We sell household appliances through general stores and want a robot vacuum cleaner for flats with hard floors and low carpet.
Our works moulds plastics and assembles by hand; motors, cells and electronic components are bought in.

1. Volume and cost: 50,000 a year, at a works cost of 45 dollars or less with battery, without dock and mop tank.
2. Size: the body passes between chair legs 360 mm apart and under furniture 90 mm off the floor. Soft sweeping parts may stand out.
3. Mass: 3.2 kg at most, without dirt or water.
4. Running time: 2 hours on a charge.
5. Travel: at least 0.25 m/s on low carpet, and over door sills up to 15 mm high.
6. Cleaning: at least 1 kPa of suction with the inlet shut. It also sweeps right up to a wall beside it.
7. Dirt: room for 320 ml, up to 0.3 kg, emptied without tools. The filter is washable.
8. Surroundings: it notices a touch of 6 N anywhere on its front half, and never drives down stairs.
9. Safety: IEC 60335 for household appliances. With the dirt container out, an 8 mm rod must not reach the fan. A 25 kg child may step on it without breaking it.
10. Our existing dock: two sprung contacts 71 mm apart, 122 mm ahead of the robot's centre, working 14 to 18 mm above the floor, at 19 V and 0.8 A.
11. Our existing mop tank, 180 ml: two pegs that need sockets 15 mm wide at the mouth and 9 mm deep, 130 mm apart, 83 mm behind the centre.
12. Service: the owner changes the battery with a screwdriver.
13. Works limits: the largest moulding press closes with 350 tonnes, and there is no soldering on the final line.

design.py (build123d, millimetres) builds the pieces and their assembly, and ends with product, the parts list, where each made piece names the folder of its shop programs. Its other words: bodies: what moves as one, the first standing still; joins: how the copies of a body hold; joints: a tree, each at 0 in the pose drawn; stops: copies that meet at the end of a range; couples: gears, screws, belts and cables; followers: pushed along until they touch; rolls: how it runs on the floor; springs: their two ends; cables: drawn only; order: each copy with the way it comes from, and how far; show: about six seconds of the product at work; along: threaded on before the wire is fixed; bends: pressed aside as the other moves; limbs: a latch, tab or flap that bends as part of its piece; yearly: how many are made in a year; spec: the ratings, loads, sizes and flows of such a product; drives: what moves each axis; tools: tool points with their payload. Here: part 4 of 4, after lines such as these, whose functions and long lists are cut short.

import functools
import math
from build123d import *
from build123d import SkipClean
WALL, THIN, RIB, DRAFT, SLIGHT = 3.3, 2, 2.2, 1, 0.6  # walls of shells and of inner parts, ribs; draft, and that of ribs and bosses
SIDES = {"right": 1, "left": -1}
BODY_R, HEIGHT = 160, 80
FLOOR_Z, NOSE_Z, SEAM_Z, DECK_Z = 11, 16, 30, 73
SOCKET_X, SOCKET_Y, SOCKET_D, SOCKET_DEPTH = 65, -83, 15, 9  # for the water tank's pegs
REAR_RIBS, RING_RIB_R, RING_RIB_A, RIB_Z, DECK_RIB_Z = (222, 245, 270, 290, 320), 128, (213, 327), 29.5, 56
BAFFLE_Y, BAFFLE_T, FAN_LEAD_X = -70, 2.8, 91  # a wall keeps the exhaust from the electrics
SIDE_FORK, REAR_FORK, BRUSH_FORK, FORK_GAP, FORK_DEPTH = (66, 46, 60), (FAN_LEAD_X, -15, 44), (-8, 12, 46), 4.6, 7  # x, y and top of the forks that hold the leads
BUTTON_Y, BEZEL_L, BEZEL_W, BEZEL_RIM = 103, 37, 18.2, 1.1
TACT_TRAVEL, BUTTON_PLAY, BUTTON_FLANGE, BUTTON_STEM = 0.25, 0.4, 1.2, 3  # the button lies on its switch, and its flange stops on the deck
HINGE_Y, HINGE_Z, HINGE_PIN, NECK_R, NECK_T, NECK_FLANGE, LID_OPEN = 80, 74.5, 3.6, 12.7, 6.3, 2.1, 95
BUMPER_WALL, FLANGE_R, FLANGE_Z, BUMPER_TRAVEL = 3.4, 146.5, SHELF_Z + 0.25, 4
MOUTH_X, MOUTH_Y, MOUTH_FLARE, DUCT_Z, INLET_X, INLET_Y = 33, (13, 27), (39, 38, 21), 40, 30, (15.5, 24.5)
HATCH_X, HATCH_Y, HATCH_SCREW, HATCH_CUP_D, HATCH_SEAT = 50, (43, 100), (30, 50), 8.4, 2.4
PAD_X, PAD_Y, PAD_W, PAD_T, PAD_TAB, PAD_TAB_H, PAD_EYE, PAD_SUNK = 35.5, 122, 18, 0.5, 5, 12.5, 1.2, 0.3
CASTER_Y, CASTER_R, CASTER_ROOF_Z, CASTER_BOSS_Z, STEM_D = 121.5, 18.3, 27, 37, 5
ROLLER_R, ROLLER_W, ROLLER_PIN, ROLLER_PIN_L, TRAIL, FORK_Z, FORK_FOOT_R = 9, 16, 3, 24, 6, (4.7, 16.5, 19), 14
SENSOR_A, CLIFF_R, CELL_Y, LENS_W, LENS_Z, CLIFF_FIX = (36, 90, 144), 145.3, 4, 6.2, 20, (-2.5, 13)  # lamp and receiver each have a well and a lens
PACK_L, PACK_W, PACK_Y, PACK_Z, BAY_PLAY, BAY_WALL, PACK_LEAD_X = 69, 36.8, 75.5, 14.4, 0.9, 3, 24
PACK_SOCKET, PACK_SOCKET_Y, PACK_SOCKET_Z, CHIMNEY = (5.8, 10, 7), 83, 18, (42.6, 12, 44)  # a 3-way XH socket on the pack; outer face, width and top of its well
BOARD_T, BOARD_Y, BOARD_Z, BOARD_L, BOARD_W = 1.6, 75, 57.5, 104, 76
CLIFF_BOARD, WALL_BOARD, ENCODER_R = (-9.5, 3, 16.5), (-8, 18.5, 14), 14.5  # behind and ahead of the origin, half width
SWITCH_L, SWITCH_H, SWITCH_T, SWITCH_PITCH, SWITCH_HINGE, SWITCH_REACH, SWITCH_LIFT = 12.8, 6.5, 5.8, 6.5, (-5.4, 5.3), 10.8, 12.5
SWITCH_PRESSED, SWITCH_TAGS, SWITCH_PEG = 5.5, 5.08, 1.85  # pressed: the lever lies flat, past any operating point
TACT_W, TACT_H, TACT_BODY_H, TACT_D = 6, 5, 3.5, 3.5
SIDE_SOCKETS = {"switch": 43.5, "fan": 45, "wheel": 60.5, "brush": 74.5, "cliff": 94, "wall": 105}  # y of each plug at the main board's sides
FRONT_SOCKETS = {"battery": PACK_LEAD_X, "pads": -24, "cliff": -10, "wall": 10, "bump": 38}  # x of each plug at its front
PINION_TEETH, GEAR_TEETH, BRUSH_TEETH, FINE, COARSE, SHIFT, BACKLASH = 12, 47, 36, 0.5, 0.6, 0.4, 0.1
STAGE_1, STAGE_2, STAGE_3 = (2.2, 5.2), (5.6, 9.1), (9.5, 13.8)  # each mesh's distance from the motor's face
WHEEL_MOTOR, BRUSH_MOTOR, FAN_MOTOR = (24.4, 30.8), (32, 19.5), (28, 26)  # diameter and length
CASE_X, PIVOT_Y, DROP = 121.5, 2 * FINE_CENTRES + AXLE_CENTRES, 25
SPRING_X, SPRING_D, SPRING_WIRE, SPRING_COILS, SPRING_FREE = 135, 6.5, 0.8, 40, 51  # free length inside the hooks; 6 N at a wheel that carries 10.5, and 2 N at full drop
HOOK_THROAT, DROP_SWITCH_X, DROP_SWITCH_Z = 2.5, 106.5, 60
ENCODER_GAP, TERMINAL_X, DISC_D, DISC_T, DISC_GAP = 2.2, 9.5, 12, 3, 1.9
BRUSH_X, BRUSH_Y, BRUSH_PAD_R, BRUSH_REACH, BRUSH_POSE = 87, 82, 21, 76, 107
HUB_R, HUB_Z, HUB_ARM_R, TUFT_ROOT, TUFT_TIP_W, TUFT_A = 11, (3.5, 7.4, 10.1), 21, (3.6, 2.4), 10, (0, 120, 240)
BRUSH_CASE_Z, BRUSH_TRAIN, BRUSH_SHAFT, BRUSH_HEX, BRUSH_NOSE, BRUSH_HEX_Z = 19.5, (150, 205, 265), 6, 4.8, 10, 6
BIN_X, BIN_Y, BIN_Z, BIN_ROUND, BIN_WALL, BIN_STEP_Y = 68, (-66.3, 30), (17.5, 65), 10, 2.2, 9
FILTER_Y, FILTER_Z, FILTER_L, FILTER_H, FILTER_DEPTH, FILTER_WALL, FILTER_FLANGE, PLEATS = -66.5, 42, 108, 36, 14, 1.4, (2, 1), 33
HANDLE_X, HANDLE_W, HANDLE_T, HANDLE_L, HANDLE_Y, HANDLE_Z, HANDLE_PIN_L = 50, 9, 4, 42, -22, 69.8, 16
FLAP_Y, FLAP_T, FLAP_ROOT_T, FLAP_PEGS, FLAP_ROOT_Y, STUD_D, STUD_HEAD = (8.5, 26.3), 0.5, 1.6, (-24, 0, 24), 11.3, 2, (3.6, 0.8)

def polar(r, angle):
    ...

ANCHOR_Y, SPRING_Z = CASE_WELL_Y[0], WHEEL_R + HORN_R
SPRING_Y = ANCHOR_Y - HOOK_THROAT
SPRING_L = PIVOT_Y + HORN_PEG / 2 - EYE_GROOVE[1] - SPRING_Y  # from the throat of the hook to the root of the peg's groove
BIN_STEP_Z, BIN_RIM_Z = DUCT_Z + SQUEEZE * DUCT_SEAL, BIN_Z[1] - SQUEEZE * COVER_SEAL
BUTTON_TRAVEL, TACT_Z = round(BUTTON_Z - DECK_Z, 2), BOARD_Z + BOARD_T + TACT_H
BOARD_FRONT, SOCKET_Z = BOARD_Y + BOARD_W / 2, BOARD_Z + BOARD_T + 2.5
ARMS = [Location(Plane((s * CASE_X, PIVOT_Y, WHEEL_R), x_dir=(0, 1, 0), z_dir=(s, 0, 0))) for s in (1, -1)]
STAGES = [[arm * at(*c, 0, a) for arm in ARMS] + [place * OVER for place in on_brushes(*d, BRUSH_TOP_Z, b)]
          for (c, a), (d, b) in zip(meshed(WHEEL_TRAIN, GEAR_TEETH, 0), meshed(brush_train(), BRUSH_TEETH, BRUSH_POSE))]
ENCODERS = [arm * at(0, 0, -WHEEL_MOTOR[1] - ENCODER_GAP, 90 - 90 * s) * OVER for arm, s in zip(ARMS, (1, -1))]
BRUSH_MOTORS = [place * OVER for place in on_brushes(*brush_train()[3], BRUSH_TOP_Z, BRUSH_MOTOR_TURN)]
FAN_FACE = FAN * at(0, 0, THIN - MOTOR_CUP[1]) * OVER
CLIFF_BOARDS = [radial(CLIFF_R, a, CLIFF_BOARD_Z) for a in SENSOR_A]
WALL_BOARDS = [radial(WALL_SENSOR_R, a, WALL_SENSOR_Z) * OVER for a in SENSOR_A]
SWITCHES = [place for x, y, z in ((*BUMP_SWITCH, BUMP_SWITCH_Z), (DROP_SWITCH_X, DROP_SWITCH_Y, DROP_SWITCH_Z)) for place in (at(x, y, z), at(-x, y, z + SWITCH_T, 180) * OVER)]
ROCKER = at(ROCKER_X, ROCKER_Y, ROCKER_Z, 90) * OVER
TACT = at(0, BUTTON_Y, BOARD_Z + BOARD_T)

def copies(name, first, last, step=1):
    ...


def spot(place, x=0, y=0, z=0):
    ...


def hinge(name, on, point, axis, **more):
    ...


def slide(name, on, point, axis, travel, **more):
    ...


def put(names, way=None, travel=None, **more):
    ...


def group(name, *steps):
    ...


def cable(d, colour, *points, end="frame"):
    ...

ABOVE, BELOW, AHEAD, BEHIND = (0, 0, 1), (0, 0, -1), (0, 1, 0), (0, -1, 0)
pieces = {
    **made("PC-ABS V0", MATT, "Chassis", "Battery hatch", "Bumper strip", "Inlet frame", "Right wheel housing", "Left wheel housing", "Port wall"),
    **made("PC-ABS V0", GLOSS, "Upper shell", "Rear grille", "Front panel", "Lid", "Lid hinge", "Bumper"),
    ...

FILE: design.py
bodies = {
    "frame": ["Chassis-1"],
    "lid": ["Lid-1", "Lid hinge-1", "Lid hinge-2", "Magnet-1"],
    "bumper": ["Bumper-1", "Bumper window-1", "Bumper band-1", "Bumper strip-1", *copies("Strip screw", 1, 4), *copies("Pusher pad", 1, 2)],
    "caster": ["Caster fork-1", "Caster stem-1", "Caster O-ring-1", "Roller pin-1"],
    "caster roller": ["Caster roller-1"],
    "fan": ["Fan motor shaft-1", "Impeller-1"],
    "bin": ["Dust bin-1", "Bin cover-1", "Cover seal-1", "Bin flap-1", "Mesh frame-1", "Filter mesh-1", "HEPA frame-1", "HEPA pleats-1", *copies("Bin magnet", 1, 2)],
    "bin handle": ["Bin handle-1", "Handle pin-1", "Handle pin-2"],
    "button": ["Button-1", "Button cap-1"],
    "button switch": ["Tactile switch plunger-1"],
    "main switch": ["Main switch rocker-1"],
}
joins = [
    ["Lid hinge-1", "Lid-1", "weld"], ["Lid hinge-2", "Lid-1", "weld"], ["Magnet-1", "Lid-1", "glue"], ["Magnet-2", "Upper shell-1", "glue"],
    ["Bumper window-1", "Bumper-1", "glue"], ["Bumper band-1", "Bumper-1", "glue"],
    ["Caster stem-1", "Caster fork-1", "press"], ["Roller pin-1", "Caster fork-1", "press"], ["Impeller-1", "Fan motor shaft-1", "press"],
    ["Bin cover-1", "Dust bin-1", "snap"], ["Cover seal-1", "Bin cover-1", "glue"], ["Dust bin-1", "Bin flap-1", "stake"], ["Mesh frame-1", "Dust bin-1", "snap"],
    ["Filter mesh-1", "Mesh frame-1", "glue"], ["HEPA frame-1", "Mesh frame-1", "snap"], ["HEPA pleats-1", "HEPA frame-1", "glue"],
    ["Duct seal-1", "Chassis-1", "glue"], ["Exhaust foam-1", "Chassis-1", "glue"], ["Filter seal-1", "Port wall-1", "glue"], ["Fan seal-1", "Port wall-1", "glue"],
    ["Battery pad-1", "Battery hatch-1", "glue"], ["Main switch-1", "Chassis-1", "snap"], ["Tactile switch-1", "Main board-1", "solder"],
    ["Button cap-1", "Button-1", "press"],
]
joints = [
    hinge("lid", "frame", (0, HINGE_Y, HINGE_Z), (-1, 0, 0), range=[0, LID_OPEN]),
    slide("bumper", "frame", (0, BODY_R, SEAM_Z), BEHIND, BUMPER_TRAVEL),  # an oblique knock drives one side back first
    hinge("caster", "frame", (0, CASTER_Y, CASTER_BOSS_Z - 5), ABOVE),
    hinge("caster roller", "caster", (0, CASTER_Y - TRAIL, ROLLER_R), (-1, 0, 0)),
    hinge("fan", "frame", spot(FAN_FACE), BEHIND),
    slide("bin", "frame", (0, HANDLE_Y, FILTER_Z), ABOVE, 60, comes_out=True, holds_by="hand", after={"lid": LID_OPEN}),
    hinge("bin handle", "bin", (0, HANDLE_Y, HANDLE_Z), (1, 0, 0), range=[0, 180], after={"lid": LID_OPEN}),
    slide("button", "frame", (0, BUTTON_Y, HEIGHT), BELOW, BUTTON_TRAVEL, range=[-BUTTON_PLAY, BUTTON_TRAVEL]),
    slide("button switch", "frame", spot(TACT, z=TACT_H), BELOW, TACT_TRAVEL),
    hinge("main switch", "frame", spot(ROCKER, z=0.75), (1, 0, 0), range=[0, 22], holds_by=["Main switch rocker-1", "Main switch-1"]),
]
stops = [
    {"joint": "lid", "at": 0, "between": ["Lid-1", "Upper shell-1"]},
    {"joint": "lid", "at": LID_OPEN, "between": ["Lid hinge-1", "Upper shell-1"]},
    *[{"joint": "bumper", "at": end, "between": ["Bumper strip-1", "Chassis-1"]} for end in (0, BUMPER_TRAVEL)],
    {"joint": "bin", "at": 0, "between": ["Dust bin-1", "Chassis-1"]},
    *[{"joint": "bin handle", "at": end, "between": ["Bin handle-1", "Bin cover-1"]} for end in (0, 180)],
    {"joint": "button", "at": -BUTTON_PLAY, "between": ["Button-1", "Button bezel-1"]},
    {"joint": "button", "at": BUTTON_TRAVEL, "between": ["Button-1", "Upper shell-1"]},
]
followers = [{"joint": "button switch", "between": ["Tactile switch plunger-1", "Button cap-1"], "toward": -1}]
drives = [{"joint": "fan", "by": ["Fan motor-1", "Fan motor shaft-1"], "rated": 0.004, "peak": 0.005, "speed": 126000}]
couples, springs, cables, units = [], [], [], []


def gear_train(name, n, on, axis, output, count, shaft):
    """Train n: the three bodies that turn between a motor and its output."""
    driver, gear = name, output
    for stage, (part, piece) in enumerate([("second gear", "Second gear"), ("first gear", "First gear"), ("rotor", "Motor pinion")], 1):
        body = f"{name} {part}"
        bodies[body] = [f"{piece}-{n}"]
        joints.append(hinge(body, on, spot(STAGES[stage][n - 1], z=STAGE_2[0]), axis))
        couples.append({"follows": body, "drive": driver, "ratio": -count / PINION_TEETH, "between": [f"{piece}-{n}", gear]})
        driver, gear, count = body, f"{piece}-{n}", GEAR_TEETH
    bodies[body].append(shaft)
    joins.append([gear, shaft, "press"])

for n, (side, s) in enumerate(SIDES.items(), 1):
    arm, drive, brush, outside, inside = f"{side} arm", f"{side} wheel", f"{side} brush", (s, 0, 0), (-s, 0, 0)
    case, housing, brush_case, brush_cover = (f"{side.title()} {name}-1" for name in ("gear case", "wheel housing", "brush case", "brush cover"))
    wheel_pins, brush_pins = copies("Gear pin", 2 * n - 1, 2 * n), copies("Gear pin", 2 * n + 3, 2 * n + 4)
    motor_screws, case_screws, tufts = copies("Locking motor screw", 2 * n - 1, 2 * n), copies("Gear case screw", 4 * n - 3, 4 * n), copies("Bristle tuft", 3 * n - 2, 3 * n)

    bodies[arm] = [case, f"Gear case cover-{n}", f"Wheel motor-{n}", f"Encoder board-{n}", f"Axle bush-{n}", *wheel_pins, *motor_screws, *case_screws]
    bodies[drive] = [f"Axle-{n}", f"Axle gear-{n}", f"Wheel-{n}", f"Tyre-{n}"]
    bodies[brush] = [f"Brush gear-{n}", f"Brush hub-{n}", f"Hub screw-{n}", *tufts]
    bodies[f"{side} bump switch"], bodies[f"{side} drop switch"] = [f"Microswitch lever-{n}"], [f"Microswitch lever-{n + 2}"]
    joints += [
        hinge(arm, "frame", spot(ARMS[n - 1]), (1, 0, 0), range=[0, DROP], lifted=True),
        hinge(drive, arm, spot(STAGES[0][n - 1]), (-1, 0, 0)),
        hinge(brush, "frame", (s * BRUSH_X, BRUSH_Y, BRUSH_CASE_Z), (0, 0, s)),
        hinge(f"{side} bump switch", "frame", spot(SWITCHES[n - 1], *SWITCH_HINGE, SWITCH_T / 2), (0, 0, -s), range=[0, SWITCH_LIFT]),
        hinge(f"{side} drop switch", "frame", spot(SWITCHES[n + 1], *SWITCH_HINGE, SWITCH_T / 2), (0, 0, -s), range=[0, SWITCH_LIFT]),
    ]
    gear_train(drive, n, arm, (-1, 0, 0), f"Axle gear-{n}", GEAR_TEETH, f"Wheel motor shaft-{n}")
    gear_train(brush, n + 2, "frame", (0, 0, s), f"Brush gear-{n}", BRUSH_TEETH, f"Brush motor shaft-{n}")
    bodies[f"{drive} rotor"].append(f"Encoder magnet-{n}")
    joins += [
        *[[name, seat, "press"] for name, seat in zip([*wheel_pins, *brush_pins, f"Axle bush-{n}"], (case, f"Gear case cover-{n}", brush_cover, brush_case, case))],
        [f"Encoder board-{n}", f"Wheel motor-{n}", "solder"], [f"Encoder magnet-{n}", f"Wheel motor shaft-{n}", "glue"],
        [f"Axle gear-{n}", f"Axle-{n}", "press"], [f"Wheel-{n}", f"Axle-{n}", "press"], [f"Tyre-{n}", f"Wheel-{n}", "overmould"],
        *[[f"Brush hub-{n}", name, "overmould"] for name in tufts],
        [f"Handle pin-{n}", "Bin handle-1", "press"], [f"Pusher pad-{n}", "Bumper-1", "glue"],
        [f"Bin magnet-{n}", "Dust bin-1", "glue"], [f"Bin magnet-{n + 2}", "Chassis-1", "glue"],
        [f"Charging pad-{n}", "Chassis-1", "snap"],  # barbed tabs, pushed through the floor for good
    ]
    stops += [{"joint": arm, "at": end, "between": [case, housing]} for end in (0, DROP)]
    followers += [{"joint": f"{side} bump switch", "between": [f"Microswitch lever-{n}", f"Pusher pad-{n}"], "toward": -1},
                  {"joint": f"{side} drop switch", "between": [f"Microswitch lever-{n + 2}", case], "toward": -1}]
    springs.append({"copy": f"Suspension spring-{n}", "from": ["frame", [s * SPRING_X, SPRING_Y, SPRING_Z]], "to": [arm, [s * SPRING_X, SPRING_Y + SPRING_L, SPRING_Z]]})
    drives += [{"joint": drive, "by": [f"Wheel motor-{n}", f"Wheel motor shaft-{n}"], "rated": 0.1, "peak": 0.35, "speed": 520},
               {"joint": brush, "by": [f"Brush motor-{n}", f"Brush motor shaft-{n}"], "rated": 0.04, "peak": 0.15, "speed": 720}]
    units += [
        group(f"{side} axle", put(f"Axle-{n}"), put(f"Axle gear-{n}", outside, 20)),
        group(drive, put(f"Wheel-{n}"), put(f"Tyre-{n}", in_place="poured")),  # injected over the wheel
        group(f"{side} gear cover", put(f"Gear case cover-{n}"), put(wheel_pins[1], inside, 20)),
        group(f"{side} wheel drive", put(case), put(f"Axle bush-{n}", outside, 25), put(wheel_pins[0], outside, 20),
              put([f"Wheel motor-{n}", f"Wheel motor shaft-{n}"], inside, 45), put(motor_screws, outside, 20), put(f"Motor pinion-{n}", outside, 20),
              put(f"First gear-{n}", outside, 20), put(f"Second gear-{n}", outside, 20), put(f"@{side} axle", outside, 40), put(f"@{side} gear cover", outside, 20),
              put(case_screws, outside, 15), put(f"@{drive}", inside, 45), put(f"Encoder board-{n}", inside, 15), put(f"Encoder magnet-{n}", inside, 10)),
        group(f"{side} brush motor", put(brush_cover), put(brush_pins[0], BELOW, 20), put([f"Brush motor-{n}", f"Brush motor shaft-{n}"], ABOVE, 15),
              put(copies("Locking motor screw", 2 * n + 3, 2 * n + 4), BELOW, 15), put(f"Motor pinion-{n + 2}", BELOW, 15)),
        group(f"{side} brush drive", put(brush_case), put(brush_pins[1], ABOVE, 20), put(f"Brush gear-{n}", ABOVE, 35), put(f"Second gear-{n + 2}", ABOVE, 20),
              put(f"First gear-{n + 2}", ABOVE, 20), put(f"@{side} brush motor", ABOVE, 20), put(copies("Brush case screw", n, 4, 2), ABOVE, 15)),
        group(brush, put(f"Brush hub-{n}"), *[put(name, [round(v, 3) for v in (*polar(1, 90 + s * (BRUSH_POSE - 90) + a), 0)], 15) for name, a in zip(tufts, TUFT_A)]),
    ]

    flip = lambda x, y, z: (s * x, y, z)
    socket = lambda name, shift=0: ((s * BOARD_L / 2, SIDE_SOCKETS[name] + shift, SOCKET_Z), outside)
    ray = flip(*polar(1, SENSOR_A[0]), 0)
    tags = sorted(spot(BRUSH_MOTORS[n - 1], 0, y, -BRUSH_MOTOR[1] - 2) for y in (TERMINAL_X, -TERMINAL_X))[::s]
    side_fork = lambda y, z: (flip(SIDE_FORK[0], SIDE_FORK[1] + y, SIDE_FORK[2] - FORK_DEPTH + z), outside)
    brush_fork = lambda y: (flip(BRUSH_X + BRUSH_FORK[0], BRUSH_Y + BRUSH_FORK[1] + y, BRUSH_FORK[2] - 3), outside)
    cables += [
        cable(2.4, "black", socket("wheel", -1), (flip(58.5, 53, 60), flip(0.1, -1, -0.3)), side_fork(0.9, 5.4), (flip(77, 47, 60), flip(1, 0, 0)),
              (spot(ENCODERS[n - 1], 0, 1.5 - ENCODER_R, BOARD_T + 2.2), BELOW), end=arm),
        cable(1.1, "black", socket("brush", -1), (flip(58.5, 67, 60.5), BEHIND), (tags[0], (0, -0.5, -1))),
        cable(1.1, "red", socket("brush", 1), (tags[1], flip(0.3, 0, -1))),
        cable(2.4, "black", socket("cliff"), (flip(59.5, 97, 53), flip(0.3, 0.2, -1)), brush_fork(-1.1), (flip(96, 80, 39.5), flip(0.7, -0.7, -0.3)),
              (spot(CLIFF_BOARDS[2 * n - 2], CLIFF_BOARD[0], 0, BOARD_T + 2.2), ray)),
        cable(2.4, "black", socket("wall"), (flip(61, 104, 53), flip(0.4, -0.3, -1)), brush_fork(1.1), (flip(89, 80, 48), flip(0.1, -1, 0.3)),
              (spot(WALL_BOARDS[2 * n - 2], WALL_BOARD[0], 0, BOARD_T + 2.2), ray)),
    ]
    for k, tag in ((0.6, 0), (-0.6, -SWITCH_TAGS)):
        cables += [
            cable(1, "yellow", socket("wheel", 3 + k), (flip(56.5, 55, 63 + k), flip(0.1, -1, -0.2)), side_fork(-1.3, 5.4 + k), (flip(88 - k, 34, 63), flip(0.5, -1, 0.2)),
                  (flip(DROP_SWITCH_X + tag - 5, 20 - k, 65.2 + k), flip(1, -0.2, 0)), (spot(SWITCHES[n + 1], tag, -4.5, SWITCH_T / 2), flip(1, 0, -0.6))),
            cable(1, "blue", ((s * (FRONT_SOCKETS["bump"] - k), BOARD_FRONT, SOCKET_Z), AHEAD), (flip(60, 127 + k, 58), flip(1, 0, -0.2)), (flip(77 + k, 110 + k, 50), flip(0.6, -0.8, -0.6)),
                  (spot(SWITCHES[n - 1], tag, -4, SWITCH_T / 2), BELOW)),
        ]

PAD_TOP = (PAD_Y - PAD_W / 2 + PAD_T / 2, NOSE_Z + PAD_SUNK - PAD_T + PAD_TAB_H)
side_fork = lambda s, y: ((s * SIDE_FORK[0], SIDE_FORK[1] + y, SIDE_FORK[2] - FORK_DEPTH + 2), (s, 0, 0))
rear_fork = lambda s, x: ((s * REAR_FORK[0] + x, REAR_FORK[1], REAR_FORK[2] - 4), BEHIND)
front_socket = lambda name, shift=0: ((FRONT_SOCKETS[name] + shift, BOARD_FRONT, SOCKET_Z), AHEAD)
cables += [
    *[cable(1.5, colour, ((x, BOARD_FRONT - 4, SOCKET_Z), AHEAD), ((x, 124, 54), BELOW), ((x + 8, 114, 47 - k), (0.6, -1, 0)), ((CHIMNEY[0] - 2.2, 98, 49 - k), BEHIND),
            ((CHIMNEY[0] - 2.3, PACK_SOCKET_Y + k, CHIMNEY[2] - 3), BELOW), ((PACK_L / 2 + PACK_SOCKET[0] / 2, PACK_SOCKET_Y + k, PACK_SOCKET_Z + PACK_SOCKET[2]), BELOW))
      for colour, k in (("red", 2.5), ("yellow", 0), ("black", -2.5)) for x in [PACK_LEAD_X + k]],
    cable(1.4, "black", front_socket("pads", -1), ((-30, 121, 50), BELOW), ((-PAD_X, *PAD_TOP), BELOW)),
    cable(1.4, "red", front_socket("pads", 1), ((-16, 120, 51), (0.6, 0, -1)), ((15, 111, 38), (1, -0.1, -0.2)), ((PAD_X, *PAD_TOP), BELOW)),
    cable(2.4, "black", front_socket("cliff"), ((-18, 123, 49), BELOW), (spot(CLIFF_BOARDS[1], CLIFF_BOARD[0], 0, BOARD_T + 2.2), (0.3, 1, 0))),
    cable(2.4, "black", front_socket("wall"), (spot(WALL_BOARDS[1], WALL_BOARD[0], 0, BOARD_T + 2.2), AHEAD)),
    *[cable(1.6, "red", ((BOARD_L / 2 - 4, SIDE_SOCKETS["switch"] + k, SOCKET_Z), (1, 0, 0)), side_fork(1, k), ((82 + k, 40 + k, 54), (1, -0.7, 0)), ((FAN_LEAD_X + k, 18, 50), (0, -1, -0.3)),
            rear_fork(1, k), ((FAN_LEAD_X + k, -44, 42), BEHIND), (spot(ROCKER, 2.5 + 2.5 * k, 0, -16.5), BELOW)) for k in (1, -1)],
    cable(2.4, "black", ((-BOARD_L / 2, SIDE_SOCKETS["fan"], SOCKET_Z), (-1, 0, 0)), side_fork(-1, 0), ((-82, 40, 54), (-1, -0.7, 0)), ((-FAN_LEAD_X, 18, 50), (0, -1, -0.3)), rear_fork(-1, 0),
          ((-FAN_LEAD_X, -45, 33), (0, -1, -0.2)), ((-FAN_LEAD_X, BAFFLE_Y, RIB_Z - 2), BEHIND), ((-84, -92, 34), (0.5, -1, 0.3)), ((-60, -122, 42), (1, -0.7, 0.1)),
          ((-14, -142, 52), (1, 0, 0)), (spot(FAN_FACE, 0, -TERMINAL_X, -FAN_MOTOR[1] - 3), AHEAD)),
]

order = [
    *units,
    group("caster", put("Caster fork-1"), put("Caster roller-1", BELOW, 25), put("Roller pin-1", (1, 0, 0), 35), put("Caster stem-1", ABOVE, 15), put("Caster O-ring-1", ABOVE, 10)),
    group("button", put("Button-1"), put("Button cap-1", BELOW, 10)),
    group("fan", put("Fan plate-1"), put(["Fan motor-1", "Fan motor shaft-1"], BEHIND, 15), put(copies("Locking motor screw", 9, 10), AHEAD, 15), put("Impeller-1", AHEAD, 15),
          put("Fan scroll-1", AHEAD, 20), put(copies("Scroll screw", 1, 4), BEHIND, 35)),
    group("suction unit", put("Port wall-1"), put("Filter seal-1", AHEAD, 10), put("Fan seal-1", BEHIND, 25), put(copies("Fan mount", 1, 2), BEHIND, 10), put("@fan", BEHIND, 30),
          put(copies("Fan mount", 3, 4), BEHIND, 35), put(copies("Fan washer", 1, 2), BEHIND, 35), put(copies("Fan screw", 1, 2), BEHIND, 40)),
    group("main board", put("Main board-1"), put(["Tactile switch-1", "Tactile switch plunger-1"], ABOVE, 10)),
    group("lid", put("Lid-1"), put(copies("Lid hinge", 1, 2), BELOW, 25), put("Magnet-1", BELOW, 10)),
    group("bumper", put("Bumper-1"), put(["Bumper window-1", "Bumper band-1"], AHEAD, 160), put(copies("Pusher pad", 1, 2), BEHIND, 15)),
    group("hatch", put("Battery hatch-1"), put("Battery pad-1", ABOVE, 10)),
    group("bin cover", put("Bin cover-1"), put("Cover seal-1", BELOW, 20), put("Bin handle-1", ABOVE, 15), put("Handle pin-1", (1, 0, 0), 40), put("Handle pin-2", (-1, 0, 0), 40)),
    group("HEPA filter", put("HEPA frame-1"), put("HEPA pleats-1", BEHIND, 20)),
    group("filters", put("Mesh frame-1"), put("Filter mesh-1", BEHIND, 20), put("@HEPA filter", BEHIND, 20)),
    group("bin", put("Dust bin-1"), put(copies("Bin magnet", 1, 2), BELOW, 10), put("Bin flap-1", ABOVE, 25), put("@filters", BEHIND, 20), put("@bin cover", ABOVE, 35)),
    group("top", put("Upper shell-1"), put("Magnet-2", BELOW, 50), put("Rear grille-1", BELOW, 45), put("@bin", ABOVE, 70), put("@lid", ABOVE, 30),
          put("@button", ABOVE, 20), put("Button bezel-1", ABOVE, 15), put("Front panel-1", ABOVE, 15), put(copies("Panel screw", 1, 4), BELOW, 55)),
    put("Chassis-1"), put(copies("Charging pad", 1, 2), BELOW, 20), put(["Main switch-1", "Main switch rocker-1"], BELOW, 30),
    put("Inlet lip-1", BELOW, 15), put("Inlet frame-1", BELOW, 15), put(copies("Inlet screw", 1, 5), BELOW, 15),
    put("@caster", BELOW, 40), put(["Duct seal-1", "Exhaust foam-1", *copies("Bin magnet", 3, 4)], ABOVE, 50),
    put(["@right wheel drive", "@left wheel drive"], ABOVE, 70), put(["Right wheel housing-1", "Left wheel housing-1"], ABOVE, 45), put(copies("Housing screw", 1, 8), ABOVE, 50),
    put(copies("Suspension spring", 1, 2), ABOVE, 20), put(["@right brush drive", "@left brush drive"], ABOVE, 70), put(copies("Brush drive screw", 1, 6), ABOVE, 50),
    *[put([f"Microswitch-{n}", f"Microswitch lever-{n}"], ABOVE, 45) for n in range(1, 5)],
    put(["Right bumper leaf spring-1", "Left bumper leaf spring-1"], ABOVE, 45), put(copies("Leaf screw", 1, 2), ABOVE, 50),
    put(copies("Cliff sensor lens", 1, 6), ABOVE, 45), put(copies("Cliff sensor board", 1, 3), ABOVE, 35), put(copies("Sensor hood", 1, 3), ABOVE, 35), put(copies("Hood screw", 1, 6), ABOVE, 45),
    put(copies("Wall sensor board", 1, 3), ABOVE, 20), put(copies("Wall sensor screw", 1, 3), ABOVE, 25),
    # every lead is plugged in and laid in its forks while the chassis is open; none goes to the top
    put("@suction unit", ABOVE, 60), put("@main board", ABOVE, 20), put(copies("Board screw", 1, 4), ABOVE, 25),
    put("@top", ABOVE, 60), put(copies("Shell screw", 1, 8), BELOW, 65),
    put("@bumper", AHEAD, 170), put("Bumper strip-1", BELOW, 35), put(copies("Strip screw", 1, 4), BELOW, 40),
    put("Battery-1", BELOW, 55), put("@hatch", turn={"at": [0, HATCH_Y[1] + 0.3, FLOOR_Z + THIN], "axis": [1, 0, 0], "angle": 6}, path=[[0, -3.6, -0.36], [0, 0, -20]]),
    put(copies("Hatch screw", 1, 2), BELOW, 25),
    put(copies("Felt washer", 1, 2), BELOW, 15), put(["@right brush", "@left brush"], BELOW, 15), put(copies("Hub screw", 1, 2), BELOW, 15),
]

product = {
    "name": "Robot vacuum cleaner",
    "yearly": 50000,
    "pieces": pieces,
    "bodies": bodies,
    "joins": joins,
    "joints": joints,
    "stops": stops,
    "couples": couples,
    "followers": followers,
    "springs": springs,
    "bends": [["Right bumper leaf spring-1", "Bumper-1"], ["Left bumper leaf spring-1", "Bumper-1"],
              *[[f"Pusher pad-{n}", f"{part}-{n}"] for n in (1, 2) for part in ("Microswitch lever", "Microswitch")]],
    "limbs": [{"name": "bin flap", "of": "Bin flap-1", "box": [[-BIN_X, FLAP_ROOT_Y + 2.6, -1], [BIN_X, FLAP_Y[1] + 1, 3]],
               "at": [0, FLAP_ROOT_Y + 2.6, BIN_STEP_Z + BIN_WALL + FLAP_T / 2], "axis": [1, 0, 0], "range": [0, 70]}],
    "rolls": {"along": list(AHEAD), "wheels": [["right wheel", "Tyre-1"], ["left wheel", "Tyre-2"], ["caster roller", "Caster roller-1"]]},
    "drives": drives,
    # 320 ml of dust and grit in the bin, and 180 ml of water on the sockets under the tail; the tank, an accessory, rides on its mop
    "tools": [{"on": "Dust bin-1", "at": [0, HANDLE_Y, BIN_Z[0] + BIN_WALL], "payload_kg": 0.3}, {"on": "Chassis-1", "at": [0, SOCKET_Y, FLOOR_Z], "payload_kg": 0.18}],
    # Supply rails
    #   14.4 V, 3 A: battery, through its protection, the 3 A fuse and the main switch, all on XH plugs of 3 A; the limited peaks below add up to 2.9 A
    #   19 V, 0.8 A: the dock, on the pads, whose leads end in 2.8 receptacles; a step-down charger gives the pack 0.58 A, holds 16.8 V, and trickles a flat pack
    #   3.3 V, 0.6 A: step-down converter fed through a diode each from battery and dock, for controller, gyroscope, radio, and cliff and wall sensors
    # Loads and their leads, each with a keyed plug on the main board
    #   wheel motors, limited to 0.53 A, their peak torque: an H-bridge each; five wires to the encoder board on the motor, whose Hall switch goes to a counter input
    #   brush motors, limited to 0.33 A, their peak torque: an H-bridge each, whose shunt tells the controller of a jam; two wires
    #   fan, 0.83 A and 1 A at most: its own driver; four wires for supply, speed command and speed signal
    #   drop and bump switches: controller inputs, two wires each
    #   cliff sensors, four wires, and wall sensors with dock receivers, five wires: converter inputs and one lamp switch
    #   there is no stop button: the main switch cuts all drives, on the dock too, and the button stops them through the controller
    "cables": cables,
    "order": order,
    "show": [
        {"move": {"button": BUTTON_TRAVEL}, "seconds": 0.2},
        {"move": {"button": 0, "bin flap": 60}, "light": True, "seconds": 0.2},
        {"move": {"roll": 350, "right brush": 1080, "left brush": 1080, "fan": 7200}, "seconds": 1.6, "steady": True},
        {"move": {"bumper": BUMPER_TRAVEL}, "seconds": 0.2},
        {"move": {"roll": 150, "bumper": 0, "caster": 180, "right brush": 1800, "left brush": 1800, "fan": 12000}, "seconds": 1.1, "steady": True},
        {"move": {"lid": LID_OPEN, "bin flap": 0}, "seconds": 1},
        {"move": {"bin handle": 90}, "seconds": 0.5},
        {"move": {"bin": 60}, "seconds": 1.2},
    ],
    "spec": {
        "size": [2 * BODY_R, 2 * BODY_R, HEIGHT],
        "grams": 2800,
        "volts": 14.4, "watts": 17, "run_hours": 2,
        "flows": [{"of": "air", "in": [0, sum(MOUTH_Y) / 2, FLOOR_Z + 2], "out": [100, -110, FILTER_Z], "open": {"bin flap": 60}, "bore": 6}],
    },
}
